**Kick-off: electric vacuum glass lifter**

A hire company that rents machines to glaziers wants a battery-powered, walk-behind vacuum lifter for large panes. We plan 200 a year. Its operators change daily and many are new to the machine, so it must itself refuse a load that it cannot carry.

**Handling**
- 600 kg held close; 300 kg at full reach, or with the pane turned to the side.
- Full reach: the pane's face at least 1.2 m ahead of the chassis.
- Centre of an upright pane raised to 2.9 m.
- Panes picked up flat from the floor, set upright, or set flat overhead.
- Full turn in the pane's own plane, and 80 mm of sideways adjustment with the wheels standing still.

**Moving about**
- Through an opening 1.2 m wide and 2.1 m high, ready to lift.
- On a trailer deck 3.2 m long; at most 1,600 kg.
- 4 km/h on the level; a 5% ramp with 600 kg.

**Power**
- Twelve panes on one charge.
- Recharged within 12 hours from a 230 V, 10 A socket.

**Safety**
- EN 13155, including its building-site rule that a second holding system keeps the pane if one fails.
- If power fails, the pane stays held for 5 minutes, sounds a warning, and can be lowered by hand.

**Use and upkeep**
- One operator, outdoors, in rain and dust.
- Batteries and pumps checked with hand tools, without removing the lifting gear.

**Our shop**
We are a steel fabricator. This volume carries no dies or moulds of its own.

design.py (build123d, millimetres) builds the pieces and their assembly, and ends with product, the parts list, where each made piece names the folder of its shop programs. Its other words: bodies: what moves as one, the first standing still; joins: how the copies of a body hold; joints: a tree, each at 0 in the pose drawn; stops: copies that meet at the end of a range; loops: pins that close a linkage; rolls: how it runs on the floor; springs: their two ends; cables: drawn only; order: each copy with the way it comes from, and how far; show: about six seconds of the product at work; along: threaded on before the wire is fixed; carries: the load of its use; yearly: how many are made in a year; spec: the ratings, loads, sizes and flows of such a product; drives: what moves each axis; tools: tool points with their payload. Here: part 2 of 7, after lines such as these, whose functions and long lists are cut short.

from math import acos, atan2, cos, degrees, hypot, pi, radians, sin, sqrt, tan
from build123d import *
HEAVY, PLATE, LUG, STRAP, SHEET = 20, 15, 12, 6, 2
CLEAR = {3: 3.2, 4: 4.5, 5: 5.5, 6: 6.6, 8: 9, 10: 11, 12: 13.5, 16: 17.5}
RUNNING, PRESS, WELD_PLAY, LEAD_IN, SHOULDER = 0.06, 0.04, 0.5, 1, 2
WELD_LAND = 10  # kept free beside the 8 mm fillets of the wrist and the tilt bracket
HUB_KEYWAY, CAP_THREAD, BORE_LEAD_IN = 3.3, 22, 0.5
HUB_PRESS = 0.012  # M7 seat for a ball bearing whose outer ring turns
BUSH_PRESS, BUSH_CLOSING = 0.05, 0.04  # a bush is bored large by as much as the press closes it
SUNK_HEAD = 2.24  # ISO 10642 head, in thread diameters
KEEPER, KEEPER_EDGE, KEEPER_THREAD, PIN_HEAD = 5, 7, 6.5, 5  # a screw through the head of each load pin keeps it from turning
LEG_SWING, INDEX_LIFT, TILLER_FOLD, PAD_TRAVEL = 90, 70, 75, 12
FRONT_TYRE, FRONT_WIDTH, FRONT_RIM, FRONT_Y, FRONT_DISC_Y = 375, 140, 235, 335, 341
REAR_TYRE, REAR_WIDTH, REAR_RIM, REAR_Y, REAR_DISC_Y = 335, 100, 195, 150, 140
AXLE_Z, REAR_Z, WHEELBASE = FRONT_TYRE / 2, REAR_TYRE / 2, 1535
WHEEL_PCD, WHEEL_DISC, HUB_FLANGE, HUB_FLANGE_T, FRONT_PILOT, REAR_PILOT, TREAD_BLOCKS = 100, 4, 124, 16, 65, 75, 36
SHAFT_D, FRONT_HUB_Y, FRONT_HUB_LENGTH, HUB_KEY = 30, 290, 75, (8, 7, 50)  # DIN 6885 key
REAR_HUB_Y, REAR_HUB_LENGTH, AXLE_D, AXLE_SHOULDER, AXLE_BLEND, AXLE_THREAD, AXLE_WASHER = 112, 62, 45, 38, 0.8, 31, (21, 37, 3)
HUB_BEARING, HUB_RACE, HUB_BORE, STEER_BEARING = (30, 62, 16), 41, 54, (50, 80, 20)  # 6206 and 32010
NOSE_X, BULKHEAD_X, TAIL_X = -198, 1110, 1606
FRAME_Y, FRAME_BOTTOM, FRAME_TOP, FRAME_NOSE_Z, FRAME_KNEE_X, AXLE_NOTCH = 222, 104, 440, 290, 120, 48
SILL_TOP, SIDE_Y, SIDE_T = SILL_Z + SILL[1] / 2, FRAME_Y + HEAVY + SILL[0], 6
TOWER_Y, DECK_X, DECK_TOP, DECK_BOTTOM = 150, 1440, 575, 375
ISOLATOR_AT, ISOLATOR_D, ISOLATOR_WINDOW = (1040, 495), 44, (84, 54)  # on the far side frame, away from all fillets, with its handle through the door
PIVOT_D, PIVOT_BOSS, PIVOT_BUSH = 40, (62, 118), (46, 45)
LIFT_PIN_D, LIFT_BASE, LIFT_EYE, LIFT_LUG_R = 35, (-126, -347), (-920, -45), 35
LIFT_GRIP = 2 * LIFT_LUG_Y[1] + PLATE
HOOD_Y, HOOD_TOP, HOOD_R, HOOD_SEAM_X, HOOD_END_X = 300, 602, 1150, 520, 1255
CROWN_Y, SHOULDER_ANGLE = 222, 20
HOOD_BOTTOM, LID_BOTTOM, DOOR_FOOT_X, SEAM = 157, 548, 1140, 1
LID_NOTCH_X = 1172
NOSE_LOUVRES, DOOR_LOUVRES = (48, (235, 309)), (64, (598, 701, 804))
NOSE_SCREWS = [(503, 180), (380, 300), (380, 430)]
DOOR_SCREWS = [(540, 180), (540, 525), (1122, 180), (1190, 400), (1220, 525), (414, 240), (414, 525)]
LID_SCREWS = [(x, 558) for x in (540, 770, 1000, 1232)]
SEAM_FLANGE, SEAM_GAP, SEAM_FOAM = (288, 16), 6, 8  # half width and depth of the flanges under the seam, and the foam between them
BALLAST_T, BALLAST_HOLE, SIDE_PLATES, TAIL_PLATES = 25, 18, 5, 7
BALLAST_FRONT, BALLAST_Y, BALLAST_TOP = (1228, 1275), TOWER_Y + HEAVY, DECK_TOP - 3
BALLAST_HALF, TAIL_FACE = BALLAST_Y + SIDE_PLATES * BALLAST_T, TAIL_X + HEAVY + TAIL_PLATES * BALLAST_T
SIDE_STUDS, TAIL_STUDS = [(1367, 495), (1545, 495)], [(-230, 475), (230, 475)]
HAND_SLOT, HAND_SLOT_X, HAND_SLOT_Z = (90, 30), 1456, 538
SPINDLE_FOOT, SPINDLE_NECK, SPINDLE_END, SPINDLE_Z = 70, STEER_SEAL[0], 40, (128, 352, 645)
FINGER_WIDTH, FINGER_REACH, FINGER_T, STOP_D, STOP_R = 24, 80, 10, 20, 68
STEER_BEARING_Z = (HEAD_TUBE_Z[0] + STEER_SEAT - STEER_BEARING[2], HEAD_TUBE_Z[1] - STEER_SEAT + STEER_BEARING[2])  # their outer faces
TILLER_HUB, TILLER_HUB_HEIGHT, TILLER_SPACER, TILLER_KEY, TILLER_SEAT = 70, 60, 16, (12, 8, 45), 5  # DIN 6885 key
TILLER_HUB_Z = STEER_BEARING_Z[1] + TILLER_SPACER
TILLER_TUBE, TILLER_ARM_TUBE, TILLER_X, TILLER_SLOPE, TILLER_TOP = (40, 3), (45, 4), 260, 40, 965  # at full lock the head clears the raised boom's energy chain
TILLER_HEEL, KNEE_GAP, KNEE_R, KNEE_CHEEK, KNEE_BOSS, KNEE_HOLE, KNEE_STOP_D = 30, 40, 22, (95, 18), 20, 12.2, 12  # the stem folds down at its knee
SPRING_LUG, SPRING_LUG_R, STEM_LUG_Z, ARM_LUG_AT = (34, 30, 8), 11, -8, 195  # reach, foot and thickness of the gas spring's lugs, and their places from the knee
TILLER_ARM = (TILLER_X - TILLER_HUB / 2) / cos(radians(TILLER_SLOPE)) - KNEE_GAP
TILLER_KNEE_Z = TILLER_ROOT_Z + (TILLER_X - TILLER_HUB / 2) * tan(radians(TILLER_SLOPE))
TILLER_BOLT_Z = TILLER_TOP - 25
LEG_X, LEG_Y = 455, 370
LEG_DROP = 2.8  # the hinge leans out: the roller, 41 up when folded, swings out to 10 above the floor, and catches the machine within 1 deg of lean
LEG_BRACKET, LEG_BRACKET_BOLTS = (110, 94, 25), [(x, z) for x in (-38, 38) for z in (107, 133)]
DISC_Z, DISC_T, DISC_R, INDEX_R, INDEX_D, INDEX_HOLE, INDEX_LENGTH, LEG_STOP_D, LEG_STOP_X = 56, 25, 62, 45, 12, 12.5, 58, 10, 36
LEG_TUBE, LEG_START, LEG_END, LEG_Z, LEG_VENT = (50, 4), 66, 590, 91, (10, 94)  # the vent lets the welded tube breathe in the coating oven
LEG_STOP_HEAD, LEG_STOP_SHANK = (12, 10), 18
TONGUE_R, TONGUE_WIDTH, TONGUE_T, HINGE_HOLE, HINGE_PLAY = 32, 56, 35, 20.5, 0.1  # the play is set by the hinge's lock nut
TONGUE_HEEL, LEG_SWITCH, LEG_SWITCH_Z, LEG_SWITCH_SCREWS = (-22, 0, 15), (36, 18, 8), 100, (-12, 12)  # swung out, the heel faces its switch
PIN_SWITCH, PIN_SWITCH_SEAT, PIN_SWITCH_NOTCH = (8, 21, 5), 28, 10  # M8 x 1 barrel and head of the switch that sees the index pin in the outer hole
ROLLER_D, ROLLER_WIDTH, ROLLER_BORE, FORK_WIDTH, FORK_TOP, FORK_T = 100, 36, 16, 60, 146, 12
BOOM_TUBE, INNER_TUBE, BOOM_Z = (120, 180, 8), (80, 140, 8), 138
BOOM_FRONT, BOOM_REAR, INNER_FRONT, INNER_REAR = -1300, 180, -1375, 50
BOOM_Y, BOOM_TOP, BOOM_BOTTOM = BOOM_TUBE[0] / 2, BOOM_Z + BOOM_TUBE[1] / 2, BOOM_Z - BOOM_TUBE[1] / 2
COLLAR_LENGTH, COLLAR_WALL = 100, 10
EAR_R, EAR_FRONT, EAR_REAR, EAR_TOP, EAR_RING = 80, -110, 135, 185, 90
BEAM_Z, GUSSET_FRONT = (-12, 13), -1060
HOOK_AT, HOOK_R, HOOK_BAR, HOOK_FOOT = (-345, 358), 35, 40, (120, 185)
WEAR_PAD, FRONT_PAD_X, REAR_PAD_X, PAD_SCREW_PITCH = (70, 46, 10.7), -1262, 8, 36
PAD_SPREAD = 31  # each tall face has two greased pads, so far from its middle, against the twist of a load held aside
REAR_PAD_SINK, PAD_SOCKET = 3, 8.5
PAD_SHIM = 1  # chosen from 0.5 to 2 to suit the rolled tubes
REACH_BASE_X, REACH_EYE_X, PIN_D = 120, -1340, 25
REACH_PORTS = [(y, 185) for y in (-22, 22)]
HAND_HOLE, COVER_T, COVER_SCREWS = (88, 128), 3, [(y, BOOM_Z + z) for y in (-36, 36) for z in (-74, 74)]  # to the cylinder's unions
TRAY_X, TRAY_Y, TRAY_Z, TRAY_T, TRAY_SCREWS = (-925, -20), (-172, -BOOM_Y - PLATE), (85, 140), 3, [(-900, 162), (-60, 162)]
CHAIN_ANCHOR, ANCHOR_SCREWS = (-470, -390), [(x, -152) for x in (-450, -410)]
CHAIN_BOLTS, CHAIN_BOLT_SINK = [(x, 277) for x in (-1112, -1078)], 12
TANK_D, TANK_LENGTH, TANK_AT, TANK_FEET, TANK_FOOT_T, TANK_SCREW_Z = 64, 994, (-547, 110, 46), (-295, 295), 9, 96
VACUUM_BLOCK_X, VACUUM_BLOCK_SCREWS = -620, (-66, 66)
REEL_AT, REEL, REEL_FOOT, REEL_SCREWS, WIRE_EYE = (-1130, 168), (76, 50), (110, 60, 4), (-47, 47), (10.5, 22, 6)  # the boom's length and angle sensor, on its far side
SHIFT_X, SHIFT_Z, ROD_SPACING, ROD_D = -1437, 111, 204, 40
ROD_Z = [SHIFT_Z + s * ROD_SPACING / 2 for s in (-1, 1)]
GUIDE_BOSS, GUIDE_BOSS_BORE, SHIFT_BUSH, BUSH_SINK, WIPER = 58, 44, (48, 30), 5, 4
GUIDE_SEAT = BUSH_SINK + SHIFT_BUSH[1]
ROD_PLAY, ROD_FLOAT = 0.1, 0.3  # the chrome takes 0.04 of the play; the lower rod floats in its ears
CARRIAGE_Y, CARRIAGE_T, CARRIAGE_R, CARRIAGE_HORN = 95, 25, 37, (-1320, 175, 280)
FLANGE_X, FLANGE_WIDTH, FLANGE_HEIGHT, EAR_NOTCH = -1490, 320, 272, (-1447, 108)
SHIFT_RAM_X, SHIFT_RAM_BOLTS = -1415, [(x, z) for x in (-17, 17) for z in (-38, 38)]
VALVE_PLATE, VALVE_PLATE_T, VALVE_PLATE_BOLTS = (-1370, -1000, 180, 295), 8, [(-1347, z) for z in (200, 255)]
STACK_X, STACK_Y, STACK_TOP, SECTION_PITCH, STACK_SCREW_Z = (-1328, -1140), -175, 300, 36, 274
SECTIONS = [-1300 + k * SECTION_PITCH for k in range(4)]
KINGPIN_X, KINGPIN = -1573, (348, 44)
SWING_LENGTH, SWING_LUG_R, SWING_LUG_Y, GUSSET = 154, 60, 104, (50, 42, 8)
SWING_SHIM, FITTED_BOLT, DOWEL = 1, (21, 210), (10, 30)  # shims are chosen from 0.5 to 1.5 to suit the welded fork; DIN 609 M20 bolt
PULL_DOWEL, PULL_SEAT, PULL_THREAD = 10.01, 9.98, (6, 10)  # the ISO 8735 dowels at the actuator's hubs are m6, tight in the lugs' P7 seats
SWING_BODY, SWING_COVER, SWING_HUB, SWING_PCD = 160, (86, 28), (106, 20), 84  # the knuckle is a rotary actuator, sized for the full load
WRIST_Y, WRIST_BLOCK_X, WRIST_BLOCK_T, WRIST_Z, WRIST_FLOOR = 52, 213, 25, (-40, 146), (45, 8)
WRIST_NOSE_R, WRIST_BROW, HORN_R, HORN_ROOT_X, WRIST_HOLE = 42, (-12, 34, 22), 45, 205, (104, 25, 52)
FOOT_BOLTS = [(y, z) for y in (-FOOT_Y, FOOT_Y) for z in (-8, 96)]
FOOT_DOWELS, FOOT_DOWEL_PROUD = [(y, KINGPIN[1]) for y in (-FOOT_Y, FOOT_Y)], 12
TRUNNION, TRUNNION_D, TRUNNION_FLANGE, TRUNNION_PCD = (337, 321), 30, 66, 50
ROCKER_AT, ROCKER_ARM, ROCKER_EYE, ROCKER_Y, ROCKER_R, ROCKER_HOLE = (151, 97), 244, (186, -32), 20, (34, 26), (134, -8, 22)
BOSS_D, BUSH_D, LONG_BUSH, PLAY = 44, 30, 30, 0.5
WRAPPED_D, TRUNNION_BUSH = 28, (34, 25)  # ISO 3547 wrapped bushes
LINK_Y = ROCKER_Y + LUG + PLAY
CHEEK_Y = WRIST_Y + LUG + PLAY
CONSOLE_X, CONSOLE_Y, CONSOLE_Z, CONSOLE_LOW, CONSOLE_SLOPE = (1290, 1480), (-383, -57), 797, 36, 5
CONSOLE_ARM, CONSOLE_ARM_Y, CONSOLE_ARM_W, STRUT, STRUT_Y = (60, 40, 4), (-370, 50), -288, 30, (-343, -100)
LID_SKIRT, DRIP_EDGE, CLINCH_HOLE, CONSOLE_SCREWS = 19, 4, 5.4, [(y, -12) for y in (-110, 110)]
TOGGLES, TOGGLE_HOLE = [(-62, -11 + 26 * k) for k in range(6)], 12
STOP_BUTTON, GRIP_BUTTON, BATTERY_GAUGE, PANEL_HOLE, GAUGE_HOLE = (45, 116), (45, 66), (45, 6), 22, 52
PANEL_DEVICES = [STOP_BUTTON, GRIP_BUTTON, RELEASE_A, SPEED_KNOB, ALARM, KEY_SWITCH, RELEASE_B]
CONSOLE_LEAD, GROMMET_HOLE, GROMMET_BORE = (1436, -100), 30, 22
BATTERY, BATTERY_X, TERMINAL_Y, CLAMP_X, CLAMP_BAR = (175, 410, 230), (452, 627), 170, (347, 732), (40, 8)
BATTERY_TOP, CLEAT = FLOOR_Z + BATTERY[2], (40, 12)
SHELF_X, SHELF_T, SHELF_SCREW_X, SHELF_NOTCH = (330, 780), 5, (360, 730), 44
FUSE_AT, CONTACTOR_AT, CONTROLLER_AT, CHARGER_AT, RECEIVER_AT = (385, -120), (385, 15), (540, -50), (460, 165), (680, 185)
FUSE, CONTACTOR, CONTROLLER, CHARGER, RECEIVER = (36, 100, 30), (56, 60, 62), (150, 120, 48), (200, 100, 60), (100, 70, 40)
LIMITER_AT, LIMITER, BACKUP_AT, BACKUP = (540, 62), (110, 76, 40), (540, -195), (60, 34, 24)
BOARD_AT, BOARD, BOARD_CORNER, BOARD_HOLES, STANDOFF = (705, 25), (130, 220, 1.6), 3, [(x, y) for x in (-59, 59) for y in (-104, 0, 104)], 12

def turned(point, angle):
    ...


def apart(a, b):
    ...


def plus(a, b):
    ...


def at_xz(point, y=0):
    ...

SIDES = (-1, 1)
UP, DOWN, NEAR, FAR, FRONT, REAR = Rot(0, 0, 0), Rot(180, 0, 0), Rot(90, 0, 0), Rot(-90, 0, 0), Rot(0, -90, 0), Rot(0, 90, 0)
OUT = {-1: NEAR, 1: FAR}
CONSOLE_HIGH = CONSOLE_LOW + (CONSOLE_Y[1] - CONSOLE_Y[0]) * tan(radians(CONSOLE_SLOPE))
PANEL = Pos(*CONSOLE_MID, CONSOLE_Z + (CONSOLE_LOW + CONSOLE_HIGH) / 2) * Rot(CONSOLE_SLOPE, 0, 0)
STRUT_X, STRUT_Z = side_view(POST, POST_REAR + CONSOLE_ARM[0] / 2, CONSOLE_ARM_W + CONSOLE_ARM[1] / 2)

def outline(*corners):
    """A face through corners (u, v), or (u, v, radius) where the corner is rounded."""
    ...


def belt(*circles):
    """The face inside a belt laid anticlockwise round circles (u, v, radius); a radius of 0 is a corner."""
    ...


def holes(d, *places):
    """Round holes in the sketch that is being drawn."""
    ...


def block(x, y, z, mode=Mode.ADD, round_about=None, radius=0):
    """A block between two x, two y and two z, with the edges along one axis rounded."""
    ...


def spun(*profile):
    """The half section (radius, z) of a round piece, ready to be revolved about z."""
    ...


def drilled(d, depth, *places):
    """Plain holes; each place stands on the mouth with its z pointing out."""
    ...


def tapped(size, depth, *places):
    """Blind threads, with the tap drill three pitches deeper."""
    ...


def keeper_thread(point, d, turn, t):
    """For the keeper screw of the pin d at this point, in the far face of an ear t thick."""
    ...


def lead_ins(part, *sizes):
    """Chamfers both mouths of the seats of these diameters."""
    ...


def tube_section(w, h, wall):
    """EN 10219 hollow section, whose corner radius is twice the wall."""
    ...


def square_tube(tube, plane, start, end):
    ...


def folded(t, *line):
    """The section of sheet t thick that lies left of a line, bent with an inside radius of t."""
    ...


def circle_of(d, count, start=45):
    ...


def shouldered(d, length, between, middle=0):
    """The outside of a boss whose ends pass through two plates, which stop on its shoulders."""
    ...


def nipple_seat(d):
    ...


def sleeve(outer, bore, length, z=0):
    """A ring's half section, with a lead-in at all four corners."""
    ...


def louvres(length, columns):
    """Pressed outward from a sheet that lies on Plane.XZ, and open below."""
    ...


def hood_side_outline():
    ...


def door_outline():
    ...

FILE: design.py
def louvred_panel(shape, screws, vents, side):
    with BuildPart() as p:
        with BuildSketch(Plane.XZ):
            add(shape)
            holes(CLEAR[6], *screws)
        extrude(amount=SHEET)
        louvres(*vents)
        if side > 0:
            mirror(about=Plane.XZ, mode=Mode.REPLACE)
    return p.part


def make_left_hood_side():
    return louvred_panel(hood_side_outline(), NOSE_SCREWS, NOSE_LOUVRES, -1)


def make_right_hood_side():
    return louvred_panel(hood_side_outline(), NOSE_SCREWS, NOSE_LOUVRES, 1)


def make_left_door():
    return louvred_panel(door_outline(), DOOR_SCREWS, DOOR_LOUVRES, -1)


def make_right_door():
    with BuildSketch() as blank:
        add(door_outline())
        with Locations(ISOLATOR_AT):
            Rectangle(*ISOLATOR_WINDOW, mode=Mode.SUBTRACT)
    return louvred_panel(blank.face(), DOOR_SCREWS, DOOR_LOUVRES, 1)


def make_lid():
    edge = HOOD_TOP - (HOOD_Y - CROWN_Y) * tan(radians(SHOULDER_ANGLE))
    notch = TOWER_Y + HEAVY + 2
    with BuildPart() as p:
        with BuildSketch(Plane.YZ.offset(HOOD_SEAM_X + SEAM)):
            add(folded(SHEET, (HOOD_Y, LID_BOTTOM), (HOOD_Y, edge), (CROWN_Y, HOOD_TOP), (-CROWN_Y, HOOD_TOP), (-HOOD_Y, edge), (-HOOD_Y, LID_BOTTOM)))
        extrude(amount=HOOD_END_X - HOOD_SEAM_X - SEAM)
        block((LID_NOTCH_X, HOOD_END_X + 20), (-notch, notch), (HOOD_TOP - 10, HOOD_TOP + 10), Mode.SUBTRACT, Axis.Z, 4)
        drilled(CLEAR[6], SHEET, *[at_xz(at, s * HOOD_Y) * OUT[s] for at in LID_SCREWS for s in SIDES])
    return p.part


def seam_band(t):
    """Follows the inside of hood and lid along their seam."""
    (half, depth), top = SEAM_FLANGE, HOOD_TOP - SHEET
    crown = CROWN_Y - SHEET * tan(radians(SHOULDER_ANGLE / 2))
    low = top - (half - crown) * tan(radians(SHOULDER_ANGLE))
    side = [(crown, top - depth), (half, low - depth), (half, low), (crown, top, SHEET)]
    with BuildPart() as p:
        with BuildSketch(Plane.YZ):
            add(outline(*side, *[(-y, *rest) for y, *rest in side[::-1]]))
        extrude(amount=t)
    return p.part


def make_seam_flange():
    return seam_band(SHEET)


# ================================================================ ballast
def hand_slot(x, mode=Mode.SUBTRACT):
    with Locations((x, HAND_SLOT_Z - 4)):
        RectangleRounded(*HAND_SLOT, 6, mode=mode)


def make_side_ballast():
    with BuildPart() as p:
        with BuildSketch(Plane.XZ):
            add(outline((BALLAST_FRONT[0], DECK_BOTTOM, 10), (TAIL_X - 5, DECK_BOTTOM, 10), (TAIL_X - 5, BALLAST_TOP), (BALLAST_FRONT[1], BALLAST_TOP)))
            hand_slot(HAND_SLOT_X)
            holes(BALLAST_HOLE, *SIDE_STUDS)
        extrude(amount=BALLAST_T / 2, both=True)
    return p.part


def make_tail_ballast():
    with BuildPart() as p:
        with BuildSketch(Plane.YZ):
            with Locations((0, DECK_BOTTOM)):
                RectangleRounded(2 * BALLAST_HALF, BALLAST_TOP - DECK_BOTTOM, 8, align=(Align.CENTER, Align.MIN))
            hand_slot(0)
            holes(BALLAST_HOLE, *TAIL_STUDS)
        extrude(amount=BALLAST_T)
    return p.part


def ballast_cover(side):
    width, top = SIDE_PLATES * BALLAST_T + SHEET, DECK_TOP + SHEET
    with BuildPart() as p:
        with BuildSketch(Plane.YZ.offset(BALLAST_FRONT[0])):
            add(folded(SHEET, (-2, top), (-width, top), (-width, DECK_BOTTOM)))
        extrude(amount=TAIL_X - BALLAST_FRONT[0])
        with BuildSketch(Plane.XZ):
            add(outline((BALLAST_FRONT[0], DECK_BOTTOM, 10), (TAIL_X - SEAM, DECK_BOTTOM), (TAIL_X - SEAM, top + 5), (BALLAST_FRONT[1], top + 5), (BALLAST_FRONT[1], BALLAST_TOP - 4)))
            hand_slot(HAND_SLOT_X)
            holes(BALLAST_HOLE, *SIDE_STUDS)
        extrude(amount=width, mode=Mode.INTERSECT)
        if side > 0:
            mirror(about=Plane.XZ, mode=Mode.REPLACE)
    return p.part


def make_left_ballast_cover():
    return ballast_cover(-1)


def make_right_ballast_cover():
    return ballast_cover(1)


def make_tail_cover():
    """Covers top and rear; the plates' edges stay in view."""
    top, rear = DECK_TOP + SHEET, TAIL_FACE + SHEET
    with BuildPart() as p:
        with BuildSketch(Plane.XZ):
            add(folded(SHEET, (rear, DECK_BOTTOM), (rear, top), (TAIL_X, top)))
        extrude(amount=BALLAST_HALF, both=True)
        with BuildSketch(Plane.YZ.offset(TAIL_FACE)):
            hand_slot(0, Mode.ADD)
            with Locations(*TAIL_STUDS):
                Circle(BALLAST_HOLE / 2)
        extrude(amount=SHEET, mode=Mode.SUBTRACT)
    return p.part


# ================================================================ wheels and steering; a wheel's z points outward
def hub_outside(pilot, start, length, disc_y):
    r, flange, back, end, c = pilot / 2, HUB_FLANGE / 2, disc_y - HUB_FLANGE_T, start + length, LEAD_IN
    return [(r - c, start), (r, start + c), (r, back), (flange - c, back), (flange, back + c), (flange, disc_y - c), (flange - c, disc_y),
            (r, disc_y), (r, end - c), (r - c, end)]


def make_front_hub():
    bore, end, c = SHAFT_D / 2, FRONT_HUB_Y + FRONT_HUB_LENGTH, LEAD_IN
    with BuildPart() as p:
        revolve(spun(*hub_outside(FRONT_PILOT, FRONT_HUB_Y, FRONT_HUB_LENGTH, FRONT_DISC_Y), (bore + c, end), (bore, end - c), (bore, FRONT_HUB_Y + c), (bore + c, FRONT_HUB_Y)), Axis.Z)
        drilled(12, HUB_FLANGE_T, *[Pos(*at, FRONT_DISC_Y) for at in circle_of(WHEEL_PCD, 4, 0)])
        block((0, bore + HUB_KEYWAY), (-HUB_KEY[0] / 2, HUB_KEY[0] / 2), (FRONT_HUB_Y, end), Mode.SUBTRACT)
    return p.part


def make_rear_hub():
    seat, width, start, end, c = (HUB_BEARING[1] - HUB_PRESS) / 2, HUB_BEARING[2], REAR_HUB_Y, REAR_HUB_Y + REAR_HUB_LENGTH, LEAD_IN
    with BuildPart() as p:
        revolve(spun(*hub_outside(REAR_PILOT, start, REAR_HUB_LENGTH, REAR_DISC_Y), (seat + c, end), (seat, end - c), (seat, end - width), (HUB_BORE / 2, end - width),
                     (HUB_BORE / 2, start + width), (seat, start + width), (seat, start + c), (seat + c, start)), Axis.Z)
        drilled(12, HUB_FLANGE_T, *[Pos(*at, REAR_DISC_Y) for at in circle_of(WHEEL_PCD, 4, 0)])
    return p.part


def make_hub_spacer():
    with BuildPart() as p:
        revolve(sleeve(AXLE_SHOULDER, HUB_BEARING[0] + 0.5, REAR_HUB_LENGTH - 2 * HUB_BEARING[2]), Axis.Z)
    return p.part


def make_rear_axle():
    journal, shoulder, end, c = HUB_BEARING[0] / 2, AXLE_SHOULDER / 2, REAR_HUB_Y + REAR_HUB_LENGTH, LEAD_IN
    half = [(AXLE_D / 2, REAR_HUB_Y - 9), (shoulder, REAR_HUB_Y - 5), (shoulder, REAR_HUB_Y), (journal + AXLE_BLEND, REAR_HUB_Y), (journal, REAR_HUB_Y + AXLE_BLEND),
            (journal, end - 2 * c), (journal - c, end - c), (10, end - c), (10, end + 2), (8.2, end + 2), (8.2, end + 6), (10, end + 6), (10, end + AXLE_THREAD - 2),
            (8, end + AXLE_THREAD), (0, end + AXLE_THREAD)]
    with BuildPart() as p:
        revolve(spun(*half, *[(r, -z) for r, z in half[::-1]]), Axis.Z)
    return p.part


AXLE_SEAT = AXLE_D + 0.2
TILLER_KEY_Z = TILLER_HUB_Z + TILLER_HUB_HEIGHT / 2 - 2


def keyseat(radius, key, depth, z):
    """A round-ended seat on the +x side of a shaft along z."""
    with BuildSketch(Plane.YZ.offset(radius - depth)) as seat:
        with Locations((0, z)):
            SlotOverall(key[2], key[0], rotation=90)
    extrude(seat.sketch, amount=key[1], mode=Mode.SUBTRACT)


SPINDLE_SEAT, SPINDLE_SLIP = STEER_BEARING[0] + PRESS, STEER_BEARING[0] - PRESS
SPINDLE_SEAT_TOP, SPINDLE_STEP_Z = STEER_BEARING_Z[0] + 24, TILLER_HUB_Z - 1


def make_spindle():
    """The lower cone is pressed on; the upper one slides, so that the cap screw sets the preload."""
    (foot, step, top), seat, slip, c = SPINDLE_Z, SPINDLE_SEAT / 2, SPINDLE_SLIP / 2, LEAD_IN
    r, neck, end, low = SPINDLE_FOOT / 2, SPINDLE_NECK / 2, (SPINDLE_END - PRESS) / 2, STEER_BEARING_Z[0]
    with BuildPart() as p:
        revolve(spun((0, foot), (r - c, foot), (r, foot + c), (r, step), (neck, step), (neck, low - c), (neck - c, low), (seat, low), (seat, SPINDLE_SEAT_TOP), (slip, SPINDLE_SEAT_TOP + c),
                     (slip, SPINDLE_STEP_Z - c), (slip - c, SPINDLE_STEP_Z), (end, SPINDLE_STEP_Z), (end, top - c), (end - c, top), (0, top)), Axis.Z)
        drilled(AXLE_SEAT, SPINDLE_FOOT, Pos(0, r, REAR_Z) * FAR)
        tapped(10, CAP_THREAD, Pos(0, 0, top))
        keyseat(SPINDLE_END / 2, TILLER_KEY, TILLER_SEAT, TILLER_KEY_Z)
    return p.part


def make_steering_finger():
    with BuildPart() as p:
        with BuildSketch():
            Circle(SPINDLE_FOOT / 2 + 8)
            Rectangle(FINGER_REACH, FINGER_WIDTH, align=(Align.MIN, Align.CENTER))
            holes(SPINDLE_NECK + WELD_PLAY, (0, 0))
        extrude(amount=FINGER_T)
    return p.part


def make_tiller_spacer():
    """The upper seal runs on it."""
    with BuildPart() as p:
        revolve(sleeve(SPINDLE_NECK, STEER_BEARING[0] + 0.1, TILLER_SPACER), Axis.Z)
    return p.part


def make_tiller_hub():
    with BuildPart() as p:
        with BuildSketch():
            Rectangle(TILLER_HUB, TILLER_HUB)
            holes(SPINDLE_END, (0, 0))
            Rectangle(SPINDLE_END / 2 + HUB_KEYWAY, TILLER_KEY[0], align=(Align.MIN, Align.CENTER), mode=Mode.SUBTRACT)
        extrude(amount=TILLER_HUB_HEIGHT)
    return p.part


def make_tiller_arm():
    """Along z, its foot cut to lie on the hub."""
    size = TILLER_ARM_TUBE[0]
    cut = size * tan(radians(TILLER_SLOPE))
    with BuildPart() as p:
        square_tube(TILLER_ARM_TUBE, Plane.XY, -size, TILLER_ARM)
        extrude(Plane.XZ * outline((-size, cut), (size, -cut), (size, TILLER_ARM), (-size, TILLER_ARM)), amount=size, both=True, mode=Mode.INTERSECT)
    return p.part


KNEE_STOP_X = (TILLER_TUBE[0] + KNEE_STOP_D) / 2
KNEE_STOP = (-KNEE_STOP_X, KNEE_STOP_X * tan(radians(TILLER_FOLD / 2)))  # the stem meets it when upright, and its heel when folded down
GAS_HEAD, GAS_FOOT = (TILLER_TUBE[0] / 2 + SPRING_LUG[0], STEM_LUG_Z), turned((-ARM_LUG_AT, -TILLER_ARM_TUBE[0] / 2 - SPRING_LUG[0]), TILLER_SLOPE)


def gas_length(fold):
    return apart(GAS_FOOT, turned(GAS_HEAD, -fold))


def make_tiller_lug():
    """One under the arm and one behind the stem take the shoulder screws of the gas spring's eyes."""
    reach, foot, t = SPRING_LUG
    with BuildPart() as p:
        with BuildSketch(Plane.XZ):
            add(belt((-reach, foot / 2, 0), (-reach, -foot / 2, 0), (0, 0, SPRING_LUG_R)))
            holes(6, (0, 0))
        extrude(amount=t / 2, both=True)
    return p.part


def make_tiller_cheek():
    length, half = KNEE_CHEEK
    low, high = [turned((-length, s * half), TILLER_SLOPE) for s in SIDES]
    with BuildPart() as p:
        with BuildSketch(Plane.XZ):
            add(belt((*low, 0), (0, 0, KNEE_R), (*KNEE_STOP, KNEE_STOP_D), (*high, 0)))
            holes(KNEE_HOLE, (0, 0))
        extrude(amount=STRAP / 2, both=True)
    return p.part


def make_tiller_stop():
    with BuildPart() as p:
        Cylinder(KNEE_STOP_D / 2, TILLER_ARM_TUBE[0])
    return p.part


def make_tiller_boss():
    """Its chamfers take the welds, which are dressed flush for the thrust washers."""
    with BuildPart() as p:
        Cylinder(KNEE_BOSS / 2, TILLER_TUBE[0])
        chamfer(p.edges().filter_by(GeomType.CIRCLE), SHOULDER)
        Hole(KNEE_HOLE / 2)
    return p.part


def make_tiller_stem():
    size, wall = TILLER_TUBE
    with BuildPart() as p:
        square_tube(TILLER_TUBE, Plane.XY, -TILLER_HEEL, TILLER_TOP - TILLER_KNEE_Z)
        drilled(KNEE_BOSS + 0.2, size, Pos(0, size / 2, 0) * FAR)
        drilled(CLEAR[8], wall, Pos(size / 2, 0, TILLER_BOLT_Z - TILLER_KNEE_Z) * REAR)
    return p.part


# ================================================================ stabilisers, from the hinge
BRACKET_FACE = LEG_Y - SIDE_Y - SIDE_T - LEG_BRACKET[2]
DISC_NECK = (BRACKET_FACE - (LEG_Z - DISC_Z) * sin(radians(LEG_DROP))) / cos(radians(LEG_DROP))  # its lower edge meets the bracket; the weld fills the V above
LEG_STOP_Y = (TONGUE_WIDTH + LEG_STOP_HEAD[0]) / 2
LEG_STOPS = [(LEG_STOP_X, LEG_STOP_Y), (-LEG_STOP_Y, -LEG_STOP_X)]
TONGUE_Z = DISC_Z + DISC_T + HINGE_PLAY / 2


def make_leg_bracket():
    with BuildPart() as p:
        with BuildSketch(Plane.XZ):
            with Locations((0, DISC_Z - 2)):
                RectangleRounded(*LEG_BRACKET[:2], 4, align=(Align.CENTER, Align.MIN))
            holes(CLEAR[12], *LEG_BRACKET_BOLTS)
        extrude(amount=LEG_BRACKET[2] / 2, both=True)
        tapped(4, 10, *[Pos(x, LEG_BRACKET[2] / 2, LEG_SWITCH_Z) * FAR for x in LEG_SWITCH_SCREWS])
    return p.part


def make_index_disc():
    with BuildPart() as p:
        with BuildSketch():
            Circle(DISC_R)
            Rectangle(LEG_BRACKET[0] - 10, DISC_NECK, align=(Align.CENTER, Align.MIN))
            with Locations((0, DISC_NECK)):
                Rectangle(2 * DISC_R, DISC_R, align=(Align.CENTER, Align.MIN), mode=Mode.SUBTRACT)
            holes(HINGE_HOLE, (0, 0))
            holes(INDEX_HOLE, (INDEX_R, 0), (0, -INDEX_R))
            holes(LEG_STOP_D, *LEG_STOPS)
            with Locations((PIN_SWITCH_SEAT, PIN_SWITCH_NOTCH - INDEX_R)):
                RectangleRounded(DISC_R, DISC_R, 3, align=(Align.MIN, Align.MAX), mode=Mode.SUBTRACT)
        extrude(amount=DISC_T / 2, both=True)
        lead_ins(p, LEG_STOP_D)
        drilled(PIN_SWITCH[0], PIN_SWITCH_SEAT, Pos(PIN_SWITCH_SEAT, -INDEX_R, 0) * REAR)
    return p.part


def make_leg_stop():
    """Pressed into the index disc up to its head."""
    r, head, height, c = (LEG_STOP_D + PRESS) / 2, LEG_STOP_HEAD[0] / 2, LEG_STOP_HEAD[1], LEAD_IN
    with BuildPart() as p:
        revolve(spun((0, -LEG_STOP_SHANK), (r - c, -LEG_STOP_SHANK), (r, c - LEG_STOP_SHANK), (r, 0), (head, 0), (head, height - c), (head - c, height), (0, height)), Axis.Z)
    return p.part


def make_leg_tongue():
    with BuildPart() as p:
        with BuildSketch():
            add(belt((0, 0, TONGUE_R), TONGUE_HEEL))
            Rectangle(LEG_START, TONGUE_WIDTH, align=(Align.MIN, Align.CENTER))
            holes(HINGE_HOLE, (0, 0))
            holes(INDEX_HOLE, (INDEX_R, 0))
        extrude(amount=TONGUE_T)
    return p.part


def make_leg_end():
    """Tongue and tube are each welded to it all round."""
    with BuildPart() as p:
        with BuildSketch(Plane.YZ.offset(LEG_START)):
            RectangleRounded(TONGUE_WIDTH, TONGUE_WIDTH, 3)
        extrude(amount=LUG)
    return p.part


def make_leg_tube():
    with BuildPart() as p:
        with BuildSketch(Plane.YZ.offset(LEG_START + LUG)):
            tube_section(LEG_TUBE[0], LEG_TUBE[0], LEG_TUBE[1])
        extrude(amount=LEG_END - LEG_START - LUG)
        drilled(LEG_VENT[0], LEG_TUBE[0], Pos(LEG_VENT[1], LEG_TUBE[0] / 2, 0) * FAR)
    return p.part


def roller_cheek(hole):
    with BuildPart() as p:
        with BuildSketch(Plane.YZ):
            half, top = FORK_WIDTH / 2, FORK_TOP - LEG_Z
            add(outline((-half, -half, 8), (half, -half, 8), (half, top), (-half, top)))
            holes(hole, (0, 0))
        extrude(amount=FORK_T)
    return p.part


def make_inner_roller_cheek():
    return roller_cheek(12)


def make_outer_roller_cheek():
    return roller_cheek(ROLLER_BORE + 0.3)


def make_roller_bridge():
    with BuildPart() as p:
        with BuildSketch():
            Rectangle(ROLLER_WIDTH + 2 + 2 * FORK_T, FORK_WIDTH, align=(Align.MIN, Align.CENTER))
        extrude(amount=STRAP)
    return p.part


def make_roller():
    r, bore, half, c = ROLLER_D / 2, ROLLER_BORE / 2, ROLLER_WIDTH / 2, LEAD_IN
    with BuildPart() as p:
        revolve(spun((bore + c, -half), (r - 4, -half), (r, 4 - half), (r, half - 4), (r - 4, half), (bore + c, half), (bore, half - c), (bore, c - half)), Axis.Z)
    return p.part


# ================================================================ batteries, shelf and console
def make_battery_cleat():
    """Takes one end of both batteries."""
    front, rear, end = BATTERY_X[0] - BATTERY[0] / 2, BATTERY_X[1] + BATTERY[0] / 2, BATTERY[1] / 2
    with BuildPart() as p:
        with BuildSketch():
            half = (rear - front) / 2 + PLAY
            with Locations((0, end - CLEAT[0])):
                Rectangle(2 * (half + CLEAT[1]), CLEAT[0] + CLEAT[1], align=(Align.CENTER, Align.MIN))
                Rectangle(2 * half, CLEAT[0] + PLAY, align=(Align.CENTER, Align.MIN), mode=Mode.SUBTRACT)
        extrude(amount=STRAP)
    return p.part


def make_battery_clamp():
    with BuildPart() as p:
        with BuildSketch():
            with Locations((sum(CLAMP_X) / 2, 0)):
                RectangleRounded(CLAMP_X[1] - CLAMP_X[0] + 30, CLAMP_BAR[0], 5)
            holes(CLEAR[8], *[(x, 0) for x in CLAMP_X])
        extrude(amount=CLAMP_BAR[1])
    return p.part


def feet(size):
    """Where the two screws of a unit on the shelf stand: beyond its shorter sides."""
    return [(s * (size[0] / 2 + 8), 0) if size[0] > size[1] else (0, s * (size[1] / 2 + 8)) for s in SIDES]


SHELF_UNITS = [(FUSE_AT, FUSE), (CONTACTOR_AT, CONTACTOR), (CONTROLLER_AT, CONTROLLER), (CHARGER_AT, CHARGER), (RECEIVER_AT, RECEIVER), (LIMITER_AT, LIMITER), (BACKUP_AT, BACKUP)]
UNIT_SCREWS = [plus(at, foot) for at, size in SHELF_UNITS for foot in feet(size)]
SHELF_SCREWS = [(x, s * (FRAME_Y + HEAVY / 2)) for x in SHELF_SCREW_X for s in SIDES]
TERMINALS = [(x, -TERMINAL_Y) for x in BATTERY_X]


def make_shelf():
    """Open notches over the two outer terminals let a spanner down to them, and the shelf lift off past their leads."""
    with BuildPart() as p:
        with BuildSketch():
            with Locations((sum(SHELF_X) / 2, 0)):
                RectangleRounded(SHELF_X[1] - SHELF_X[0], 2 * (FRAME_Y + HEAVY + 4), 8)
            holes(CLEAR[8], *SHELF_SCREWS)
            holes(5, *UNIT_SCREWS)
            holes(3, *[plus(BOARD_AT, at) for at in BOARD_HOLES])
            with Locations(*[(x, y + SHELF_NOTCH / 2) for x, y in TERMINALS]):
                RectangleRounded(SHELF_NOTCH, TERMINAL_Y, 15, align=(Align.CENTER, Align.MAX), mode=Mode.SUBTRACT)
        extrude(amount=SHELF_T)
    return p.part


def make_valve_board():
    with BuildPart() as p:
        with BuildSketch():
            RectangleRounded(*BOARD[:2], BOARD_CORNER)
            holes(CLEAR[3], *BOARD_HOLES)
        extrude(amount=BOARD[2])
    return p.part


CONSOLE_BOLTS = [(STRUT_X, y) for y in STRUT_Y]


def console_screws(half):
    return [PANEL * Pos(s * half, y, z) * (REAR if s > 0 else FRONT) for s in SIDES for y, z in CONSOLE_SCREWS]


def make_console_box():
    """Four walls folded up from the floor; they close the corners above the bend reliefs, which drain it."""
    (x0, x1), (y0, y1), t = CONSOLE_X, CONSOLE_Y, SHEET
    relief, low, high, under_bend = 2 * t + 1, CONSOLE_Z + CONSOLE_LOW, CONSOLE_Z + CONSOLE_HIGH, 2 * t + 0.2
    ends = {y0: low - t - 0.1, y1 - t: high - t - 0.4}
    with BuildPart() as p:
        with BuildSketch(Plane.XZ.offset(-y1 + relief)):
            add(folded(t, (x0, high), (x0, CONSOLE_Z), (x1, CONSOLE_Z), (x1, high)))
        extrude(amount=y1 - y0 - 2 * relief)
        for x in (x0, x1 - t):
            block((x, x + t), (y0, y1), (CONSOLE_Z + relief, high))
        with BuildSketch(Plane.YZ.offset(x0)):
            add(outline((y0, CONSOLE_Z), (y1, CONSOLE_Z), (y1, high - under_bend), (y0, low - under_bend)))
        extrude(amount=x1 - x0, mode=Mode.INTERSECT)
        with BuildSketch(Plane.YZ.offset(x0 + relief)):
            add(folded(t, (y0, ends[y0]), (y0, CONSOLE_Z), (y1, CONSOLE_Z), (y1, ends[y1 - t])))
        extrude(amount=x1 - x0 - 2 * relief)
        for y, top in ends.items():
            block((x0 + t + 0.2, x1 - t - 0.2), (y, y + t), (CONSOLE_Z + relief, top))
        drilled(CLEAR[8], t, *[Pos(*at, CONSOLE_Z + t) for at in CONSOLE_BOLTS])
        drilled(GROMMET_HOLE, t, Pos(*CONSOLE_LEAD, CONSOLE_Z + t))
        drilled(CLINCH_HOLE, t, *console_screws((x1 - x0) / 2))
    return p.part


PANEL_HALF = (CONSOLE_X[1] - CONSOLE_X[0]) / 2 + SHEET


def make_console_panel():
    """A cap that sheds rain outside the box's four walls."""
    half, length = PANEL_HALF, CONSOLE_Y[1] - CONSOLE_Y[0]
    with BuildPart() as p:
        with BuildSketch(Plane.XZ):
            add(folded(SHEET, (half, -LID_SKIRT), (half, 0), (-half, 0), (-half, -LID_SKIRT)))
        extrude(amount=length / 2 + DRIP_EDGE, both=True)
        drilled(TOGGLE_HOLE + WELD_PLAY, SHEET, *[Pos(*at) for at in TOGGLES])
        drilled(PANEL_HOLE + WELD_PLAY, SHEET, *[Pos(*at) for at in PANEL_DEVICES])
        drilled(GAUGE_HOLE + WELD_PLAY, SHEET, Pos(*BATTERY_GAUGE))
        drilled(CLEAR[4], SHEET, *[Pos(s * half, y, z) * (REAR if s > 0 else FRONT) for y, z in CONSOLE_SCREWS for s in SIDES])
    return p.part


# ================================================================ pins, caps and bushes
SMALL_CAP, LARGE_CAP = (6, 6, 14), (10, 10, CAP_THREAD)  # thickness, screw and depth of its thread


def cap_of(d):
    return SMALL_CAP if d <= PIN_D else LARGE_CAP


def pin(d, grip, kept=True):
    """A headed pin, from its tapped end at z = 0. One that is swung on has a wide head, for its keeper screw."""
    r, head, top, c = (d - RUNNING) / 2, d / 2 + (2 * KEEPER_EDGE if kept else 5), grip + PIN_HEAD, LEAD_IN
    with BuildPart() as p:
        revolve(spun((0, 0), (r - c, 0), (r, c), (r, grip), (head, grip), (head, top - c), (head - c, top), (0, top)), Axis.Z)
        tapped(*cap_of(d)[1:], DOWN)
        if kept:
            with Locations((d / 2 + KEEPER_EDGE, 0, top)):
                CounterSinkHole(CLEAR[KEEPER] / 2, SUNK_HEAD * KEEPER / 2, counter_sink_angle=90)
    return p.part


PIVOT_GRIP, TILT_GRIP, ROCKER_GRIP = 2 * (BOOM_Y + PLATE + LUG), 2 * (CHEEK_Y + LUG), 2 * (WRIST_Y + LUG)
LINK_GRIP, EYE_GRIP = 2 * (LINK_Y + LUG), 2 * (ROCKER_Y + LUG)


def make_pivot_pin():
    return pin(PIVOT_D, PIVOT_GRIP)


def make_lift_pin():
    return pin(LIFT_PIN_D, LIFT_GRIP)


def make_reach_base_pin():
    return pin(PIN_D, BOOM_TUBE[0], kept=False)


def make_reach_eye_pin():
    return pin(PIN_D, INNER_TUBE[0], kept=False)


def make_tilt_pin():
    return pin(PIN_D, TILT_GRIP)


def make_rocker_pin():
    return pin(PIN_D, ROCKER_GRIP)


def make_link_pin():
    return pin(PIN_D, LINK_GRIP)


def make_rod_eye_pin():
    return pin(PIN_D, EYE_GRIP)


def cap(d):
    t, screw, _ = cap_of(d)
    with BuildPart() as p:
        Cylinder(d / 2 + 5, t, align=(Align.CENTER, Align.CENTER, Align.MIN))
        with Locations((0, 0, t)):
            CounterSinkHole(CLEAR[screw] / 2, SUNK_HEAD * screw / 2, counter_sink_angle=90)
    return p.part


def make_small_cap():
    return cap(PIN_D)


def make_medium_cap():
    return cap(LIFT_PIN_D)


def make_large_cap():
    return cap(PIVOT_D)


def bush(bore, seat, length):
    with BuildPart() as p:
        revolve(sleeve(seat + BUSH_PRESS, bore + BUSH_CLOSING, length, -length), Axis.Z)
    return p.part


def make_pivot_bush():
    return bush(PIVOT_D, *PIVOT_BUSH)


def make_shift_bush():
    return bush(ROD_D, *SHIFT_BUSH)


def make_long_bush():
    return bush(PIN_D, BUSH_D, LONG_BUSH)


def make_short_bush():
    return bush(PIN_D, WRAPPED_D, LUG)


# ================================================================ outer boom
PAD_SCREW_X = [s * PAD_SCREW_PITCH / 2 for s in SIDES]
# Each wear pad's face (top, near, bottom, far) and its place across that face; of two, the upper one comes first
PAD_ROWS = [(0, 0), (1, PAD_SPREAD), (1, -PAD_SPREAD), (2, 0), (3, -PAD_SPREAD), (3, PAD_SPREAD)]


def round_tube(size, x, grow=0):
    """Places on the four faces of a tube of that size, two for each wear pad."""
    return [Rot(90 * k, 0, 0) * Pos(x + dx, y, size[1 - k % 2] / 2 + grow) for k, y in PAD_ROWS for dx in PAD_SCREW_X]


TANK_SCREWS = [Pos(TANK_AT[0] - s * x, s * BOOM_Y, TANK_SCREW_Z - BOOM_Z) * OUT[s] for s in SIDES for x in TANK_FEET]

def make_boom_tube():
    wall = BOOM_TUBE[2]
    with BuildPart() as p:
        with BuildSketch(Plane.YZ.offset(BOOM_FRONT)):
            tube_section(*BOOM_TUBE)
        extrude(amount=BOOM_REAR - BOOM_FRONT)
        drilled(PIN_D, BOOM_TUBE[0], Pos(REACH_BASE_X, BOOM_Y, 0) * FAR)
        drilled(CLEAR[8], wall, *round_tube(BOOM_TUBE, FRONT_PAD_X))
        drilled(8, wall, *TANK_SCREWS)
        drilled(6, wall, *[Pos(VACUUM_BLOCK_X + x, 0, BOOM_TUBE[1] / 2) for x in VACUUM_BLOCK_SCREWS])
        drilled(6, wall, *[Pos(REEL_AT[0] + x, BOOM_Y, REEL_AT[1] - BOOM_Z) * FAR for x in REEL_SCREWS])
    return p.part


COLLAR = (BOOM_TUBE[0] + 2 * COLLAR_WALL, BOOM_TUBE[1] + 2 * COLLAR_WALL)


def collar_plate(width, face):
    """Four plates are laid on the boom's mouth, whatever size the tube was rolled to."""
    with BuildPart() as p:
        with BuildSketch():
            with Locations((BOOM_FRONT, 0)):
                Rectangle(COLLAR_LENGTH, width, align=(Align.MIN, Align.CENTER))
            holes(8, *[(FRONT_PAD_X + x, y) for k, y in PAD_ROWS if k == face for x in PAD_SCREW_X])
        extrude(amount=COLLAR_WALL)
    return p.part


def make_collar_strap():
    return collar_plate(COLLAR[0], 0)


def make_collar_cheek():
    return collar_plate(BOOM_TUBE[1], 1)


def boom_end_shape():
    with Locations((0, BOOM_Z)):
        RectangleRounded(BOOM_TUBE[0] - 8, BOOM_TUBE[1] - 8, 12)


def make_boom_end():
    with BuildPart() as p:
        with BuildSketch(Plane.YZ):
            boom_end_shape()
            with Locations((0, BOOM_Z)):
                RectangleRounded(*HAND_HOLE, 10, mode=Mode.SUBTRACT)
            holes(6, *COVER_SCREWS)
        extrude(amount=STRAP)
    return p.part


def make_boom_cover():
    """Slides back along the two hoses, so that a spanner reaches their unions."""
    with BuildPart() as p:
        with BuildSketch(Plane.YZ):
            boom_end_shape()
            holes(GROMMET_HOLE, *REACH_PORTS)
            holes(CLEAR[6], *COVER_SCREWS)
        extrude(amount=COVER_T)
    return p.part


def make_boom_ear():
    with BuildPart() as p:
        with BuildSketch(Plane.XZ):
            add(belt((EAR_FRONT, BOOM_BOTTOM, 0), (0, 0, EAR_R), (EAR_REAR, BOOM_BOTTOM, 0), (REACH_BASE_X - 45, BOOM_Z - 20, 0), (0, EAR_TOP, 0), (EAR_FRONT, EAR_TOP, 0)))
            holes(PIVOT_D, (0, 0))
            holes(8, TRAY_SCREWS[1])
        extrude(amount=PLATE / 2, both=True)
        lead_ins(p, PIVOT_D)
    return p.part


def make_ear_ring():
    """Welded on the outside of each ear, it lengthens the pivot pin's seat."""
    with BuildPart() as p:
        with BuildSketch(Plane.XZ):
            Circle(EAR_RING / 2)
            holes(PIVOT_D, (0, 0))
        extrude(amount=LUG / 2, both=True)
        keeper_thread((0, 0), PIVOT_D, 90, LUG)
        lead_ins(p, PIVOT_D)
    return p.part


BEAM_X = (LIFT_EYE[0] - LIFT_LUG_R, LIFT_EYE[0] + LIFT_LUG_R)


def make_lift_gusset():
    front, rear = BEAM_X
    with BuildPart() as p:
        with BuildSketch(Plane.XZ):
            add(belt((GUSSET_FRONT, BOOM_BOTTOM, 0), (*LIFT_EYE, LIFT_LUG_R), (rear, EAR_TOP, 0), (rear - 60, EAR_TOP, 0), (GUSSET_FRONT, BOOM_BOTTOM + 45, 0)))
            add(outline((front, BEAM_Z[0] - WELD_PLAY), (rear + 5, BEAM_Z[0] - WELD_PLAY), (rear + 5, BEAM_Z[1]), (front, BEAM_Z[1])), mode=Mode.SUBTRACT)
            holes(LIFT_PIN_D, LIFT_EYE)
            holes(8, TRAY_SCREWS[0])
        extrude(amount=PLATE / 2, both=True)
        lead_ins(p, LIFT_PIN_D)
    return p.part


def make_cross_beam():
    with BuildPart() as p:
        with BuildSketch():
            Rectangle(2 * LIFT_LUG_R, LIFT_GRIP)
        extrude(amount=BEAM_Z[1] - BEAM_Z[0])
    return p.part


def make_beam_lug():
    with BuildPart() as p:
        with BuildSketch(Plane.XZ):
            add(belt((BEAM_X[0], BEAM_Z[0], 0), (*LIFT_EYE, LIFT_LUG_R), (BEAM_X[1], BEAM_Z[0], 0)))
            holes(LIFT_PIN_D, LIFT_EYE)
        extrude(amount=PLATE / 2, both=True)
        keeper_thread(LIFT_EYE, LIFT_PIN_D, 90, PLATE)
        lead_ins(p, LIFT_PIN_D)
    return p.part


def make_hook_plate():
    half, foot = HOOK_FOOT[0] / 2, HOOK_FOOT[1] - HOOK_AT[1]
    with BuildPart() as p:
        with BuildSketch(Plane.XZ):
            add(belt((-half, foot, 0), (half, foot, 0), (half, foot / 2, 0), (0, 0, HOOK_R), (-half, foot / 2, 0)))
        extrude(amount=LUG / 2, both=True)
    return p.part


def make_hook_bar():
    with BuildPart() as p:
        Cylinder(HOOK_BAR / 2, BOOM_TUBE[0])
    return p.part


def pad_blank(t):
    with BuildPart() as p:
        with BuildSketch():
            RectangleRounded(*WEAR_PAD[:2], 4)
            holes(PAD_SOCKET, *[(x, 0) for x in PAD_SCREW_X])
        extrude(amount=t)
    return p.part


def make_front_wear_pad():
    return pad_blank(WEAR_PAD[2])


def make_pad_shim():
    return pad_blank(PAD_SHIM)


def make_rear_wear_pad():
    with BuildPart() as p:
        with BuildSketch():
            RectangleRounded(*WEAR_PAD[:2], 4)
        extrude(amount=WEAR_PAD[2])
        with Locations(*[(x, 0, WEAR_PAD[2]) for x in PAD_SCREW_X]):
            CounterSinkHole(CLEAR[6] / 2, SUNK_HEAD * 3 + REAR_PAD_SINK, counter_sink_angle=90)
    return p.part


def make_chain_tray():
    (x0, x1), (outer, inner), (low, high) = TRAY_X, TRAY_Y, TRAY_Z
    top = TRAY_SCREWS[0][1] + 14
    with BuildPart() as p:
        with BuildSketch(Plane.YZ.offset(x0)):
            add(folded(TRAY_T, (outer, high), (outer, low), (inner, low), (inner, top)))
        extrude(amount=x1 - x0)
        block((TRAY_SCREWS[0][0] + 25, TRAY_SCREWS[1][0] - 60), (inner - 10, inner + 10), (high - 15, top + 20), Mode.SUBTRACT, Axis.Y, 8)
        drilled(CLEAR[8], TRAY_T, *[at_xz(at, inner) * FAR for at in TRAY_SCREWS])
        drilled(CLEAR[6], TRAY_T, *[Pos(*at, low + TRAY_T) for at in ANCHOR_SCREWS])
    return p.part


# ================================================================ inner boom, carriage and side shift
def make_inner_tube():
    with BuildPart() as p:
        with BuildSketch(Plane.YZ.offset(INNER_FRONT)):
            tube_section(*INNER_TUBE)
        extrude(amount=INNER_REAR - INNER_FRONT)
        drilled(PIN_D, INNER_TUBE[0], Pos(REACH_EYE_X, INNER_TUBE[0] / 2, 0) * FAR)
        drilled(6, INNER_TUBE[2], *round_tube(INNER_TUBE, REAR_PAD_X))
    return p.part


def make_carriage_back():
    with BuildPart() as p:
        with BuildSketch(Plane.YZ):
            with Locations((0, SHIFT_Z)):
                Rectangle(2 * (CARRIAGE_Y - CARRIAGE_T), ROD_SPACING + 50)
        extrude(amount=-HEAVY)
    return p.part


def make_carriage_side():
    front, (horn, under, top), low = SHIFT_X - CARRIAGE_R, CARRIAGE_HORN, ROD_Z[0] - CARRIAGE_R
    with BuildPart() as p:
        with BuildSketch(Plane.XZ):
            add(outline((front, low, CARRIAGE_R), (INNER_FRONT, low), (INNER_FRONT, under, 10), (horn, under, 6), (horn, top, 10), (SHIFT_X + 35, top, 20), (front, ROD_Z[1] + 28, 30)))
            holes(GUIDE_BOSS + WELD_PLAY, *[(SHIFT_X, z) for z in ROD_Z])
            holes(26, (SHIFT_RAM_X, SHIFT_Z))
            holes(8, *[plus((SHIFT_RAM_X, SHIFT_Z), at) for at in SHIFT_RAM_BOLTS])
            holes(10, *VALVE_PLATE_BOLTS)
        extrude(amount=CARRIAGE_T / 2, both=True)
    return p.part


def make_guide_boss():
    """A bush stops on a shoulder at each end, behind its wiper; a nipple fills the room between them with grease."""
    seat, half, c = SHIFT_BUSH[0] / 2, CARRIAGE_Y, LEAD_IN
    end = [(GUIDE_BOSS_BORE / 2, half - GUIDE_SEAT), (seat, half - GUIDE_SEAT), (seat, half - c), (seat + c, half)]
    with BuildPart() as p:
        revolve(spun(*[(r, -z) for r, z in end], *shouldered(GUIDE_BOSS, 2 * half, 2 * (half - CARRIAGE_T)), *end[::-1]), Axis.Z)
        drilled(6, GUIDE_BOSS / 2, nipple_seat(GUIDE_BOSS))
    return p.part


def make_valve_plate():
    x0, x1, z0, z1 = VALVE_PLATE
    with BuildPart() as p:
        with BuildSketch(Plane.XZ):
            with Locations(((x0 + x1) / 2, (z0 + z1) / 2)):
                RectangleRounded(x1 - x0, z1 - z0, 6)
            holes(CLEAR[10], *VALVE_PLATE_BOLTS)
            holes(8, *CHAIN_BOLTS, *[(x, STACK_SCREW_Z) for x in SECTIONS])
        extrude(amount=VALVE_PLATE_T)
    return p.part


def make_shift_rod():
    r, half, c = (ROD_D - ROD_PLAY) / 2, FLANGE_WIDTH / 2, LEAD_IN
    with BuildPart() as p:
        revolve(spun((0, -half), (r - c, -half), (r, c - half), (r, half - c), (r - c, half), (0, half)), Axis.Z)
        tapped(10, CAP_THREAD, Pos(0, 0, half), Pos(0, 0, -half) * DOWN)
    return p.part


def make_shift_flange():
    with BuildPart() as p:
        with BuildSketch(Plane.YZ):
            RectangleRounded(FLANGE_WIDTH, FLANGE_HEIGHT, 4)
        extrude(amount=PLATE)
    return p.part


ROD_SEATS = (ROD_D + ROD_FLOAT, ROD_D)


def rod_seats():
    for d, z in zip(ROD_SEATS, ROD_Z):
        holes(d, (SHIFT_X, z - SHIFT_Z))


def shift_ear_outline():
    root, half = FLANGE_X + PLATE, FLANGE_HEIGHT / 2
    rear = SHIFT_X + half - ROD_SPACING / 2
    return [(root, half), (root, -half), (rear, -half, rear - SHIFT_X - 1)], rear


def make_near_shift_ear():
    (top, low, round_low), rear = shift_ear_outline()
    notch, half = EAR_NOTCH[0], EAR_NOTCH[1] / 2
    with BuildPart() as p:
        with BuildSketch(Plane.XZ):
            add(outline(top, low, round_low, (rear, -half - 8, 28), (notch, -half - 8, 6), (notch, half + 8, 6), (rear, half + 8, 28), (rear, top[1], round_low[2])))
            rod_seats()
        extrude(amount=PLATE / 2, both=True)
        lead_ins(p, *ROD_SEATS)
    return p.part


def make_far_shift_ear():
    """Takes the cylinder's rod."""
    (top, low, round_low), rear = shift_ear_outline()
    with BuildPart() as p:
        with BuildSketch(Plane.XZ):
            add(outline(top, low, round_low, (rear, -50, 20), (rear + 14, -20, 20), (rear + 14, 20, 20), (rear, 50, 20), (rear, top[1], round_low[2])))
            rod_seats()
            holes(CLEAR[16], (SHIFT_RAM_X, 0))
        extrude(amount=PLATE / 2, both=True)
        lead_ins(p, *ROD_SEATS)
    return p.part


SWING_SCREWS, SWING_DOWELS = circle_of(SWING_PCD, 6, 30), circle_of(SWING_PCD, 2, 0)


def make_swing_lug():
    """The fitted bolt takes the shear of the head's moment, and two dowels the torque. Fork, shims and actuator are a matched set: bolted up before the fork is coated,
    lugs and hubs are drilled and reamed P7 together for the dowels; the hubs' holes are then eased to H7, so that the dowels can be pulled."""
    root = FLANGE_X - KINGPIN_X
    with BuildPart() as p:
        with BuildSketch():
            add(belt((root, -SWING_LUG_Y, 0), (root, SWING_LUG_Y, 0), (root - 20, SWING_LUG_Y, 0), (0, 0, SWING_LUG_R), (root - 20, -SWING_LUG_Y, 0)))
            holes(FITTED_BOLT[0], (0, 0))
            holes(PULL_SEAT, *SWING_DOWELS)
        extrude(amount=PLATE / 2, both=True)
        lead_ins(p, FITTED_BOLT[0], PULL_SEAT)
        with Locations(*[(*at, PLATE / 2) for at in SWING_SCREWS]):
            CounterSinkHole(CLEAR[12] / 2, SUNK_HEAD * 6, counter_sink_angle=90)
    return p.part


def make_swing_shim():
    with BuildPart() as p:
        with BuildSketch():
            Circle(SWING_HUB[0] / 2)
            holes(FITTED_BOLT[0] + 1, (0, 0))
            holes(DOWEL[0] + 1, *SWING_DOWELS)
            holes(CLEAR[12], *SWING_SCREWS)
        extrude(amount=SWING_SHIM)
    return p.part


def make_swing_gusset():
    reach, height, t = GUSSET
    with BuildPart() as p:
        with BuildSketch(Plane.XZ):
            add(outline((0, 0), (0, height), (-8, height), (-reach, 6), (-reach, 0)))
        extrude(amount=t / 2, both=True)
    return p.part


# ================================================================ wrist and tilt linkage
def make_wrist_side():
    low, high = WRIST_Z
    with BuildPart() as p:
        with BuildSketch(Plane.XZ):
            add(belt((0, 0, WRIST_NOSE_R), (WRIST_BLOCK_X, low, 0), (WRIST_BLOCK_X, high, 0), (HORN_ROOT_X, high, 0), (*TRUNNION, HORN_R), WRIST_BROW))
            holes(BOSS_D + WELD_PLAY, (0, 0))
            holes(PIN_D, ROCKER_AT)
            holes(WRIST_HOLE[2], WRIST_HOLE[:2])
            holes(TRUNNION_D, TRUNNION)
            holes(6, *[plus(TRUNNION, at) for at in circle_of(TRUNNION_PCD, 4)])
        extrude(amount=LUG / 2, both=True)
        keeper_thread(ROCKER_AT, PIN_D, 0, LUG)
        lead_ins(p, PIN_D, TRUNNION_D)
    return p.part


def make_wrist_block():
    with BuildPart() as p:
        with BuildSketch(Plane.YZ):
            with Locations((0, sum(WRIST_Z) / 2)):
                RectangleRounded(ROCKER_GRIP + 2 * WELD_LAND, WRIST_Z[1] - WRIST_Z[0], 3)
            holes(CLEAR[16], *FOOT_BOLTS)
            holes(DOWEL[0], *FOOT_DOWELS)
        extrude(amount=WRIST_BLOCK_T)
        lead_ins(p, DOWEL[0])
    return p.part
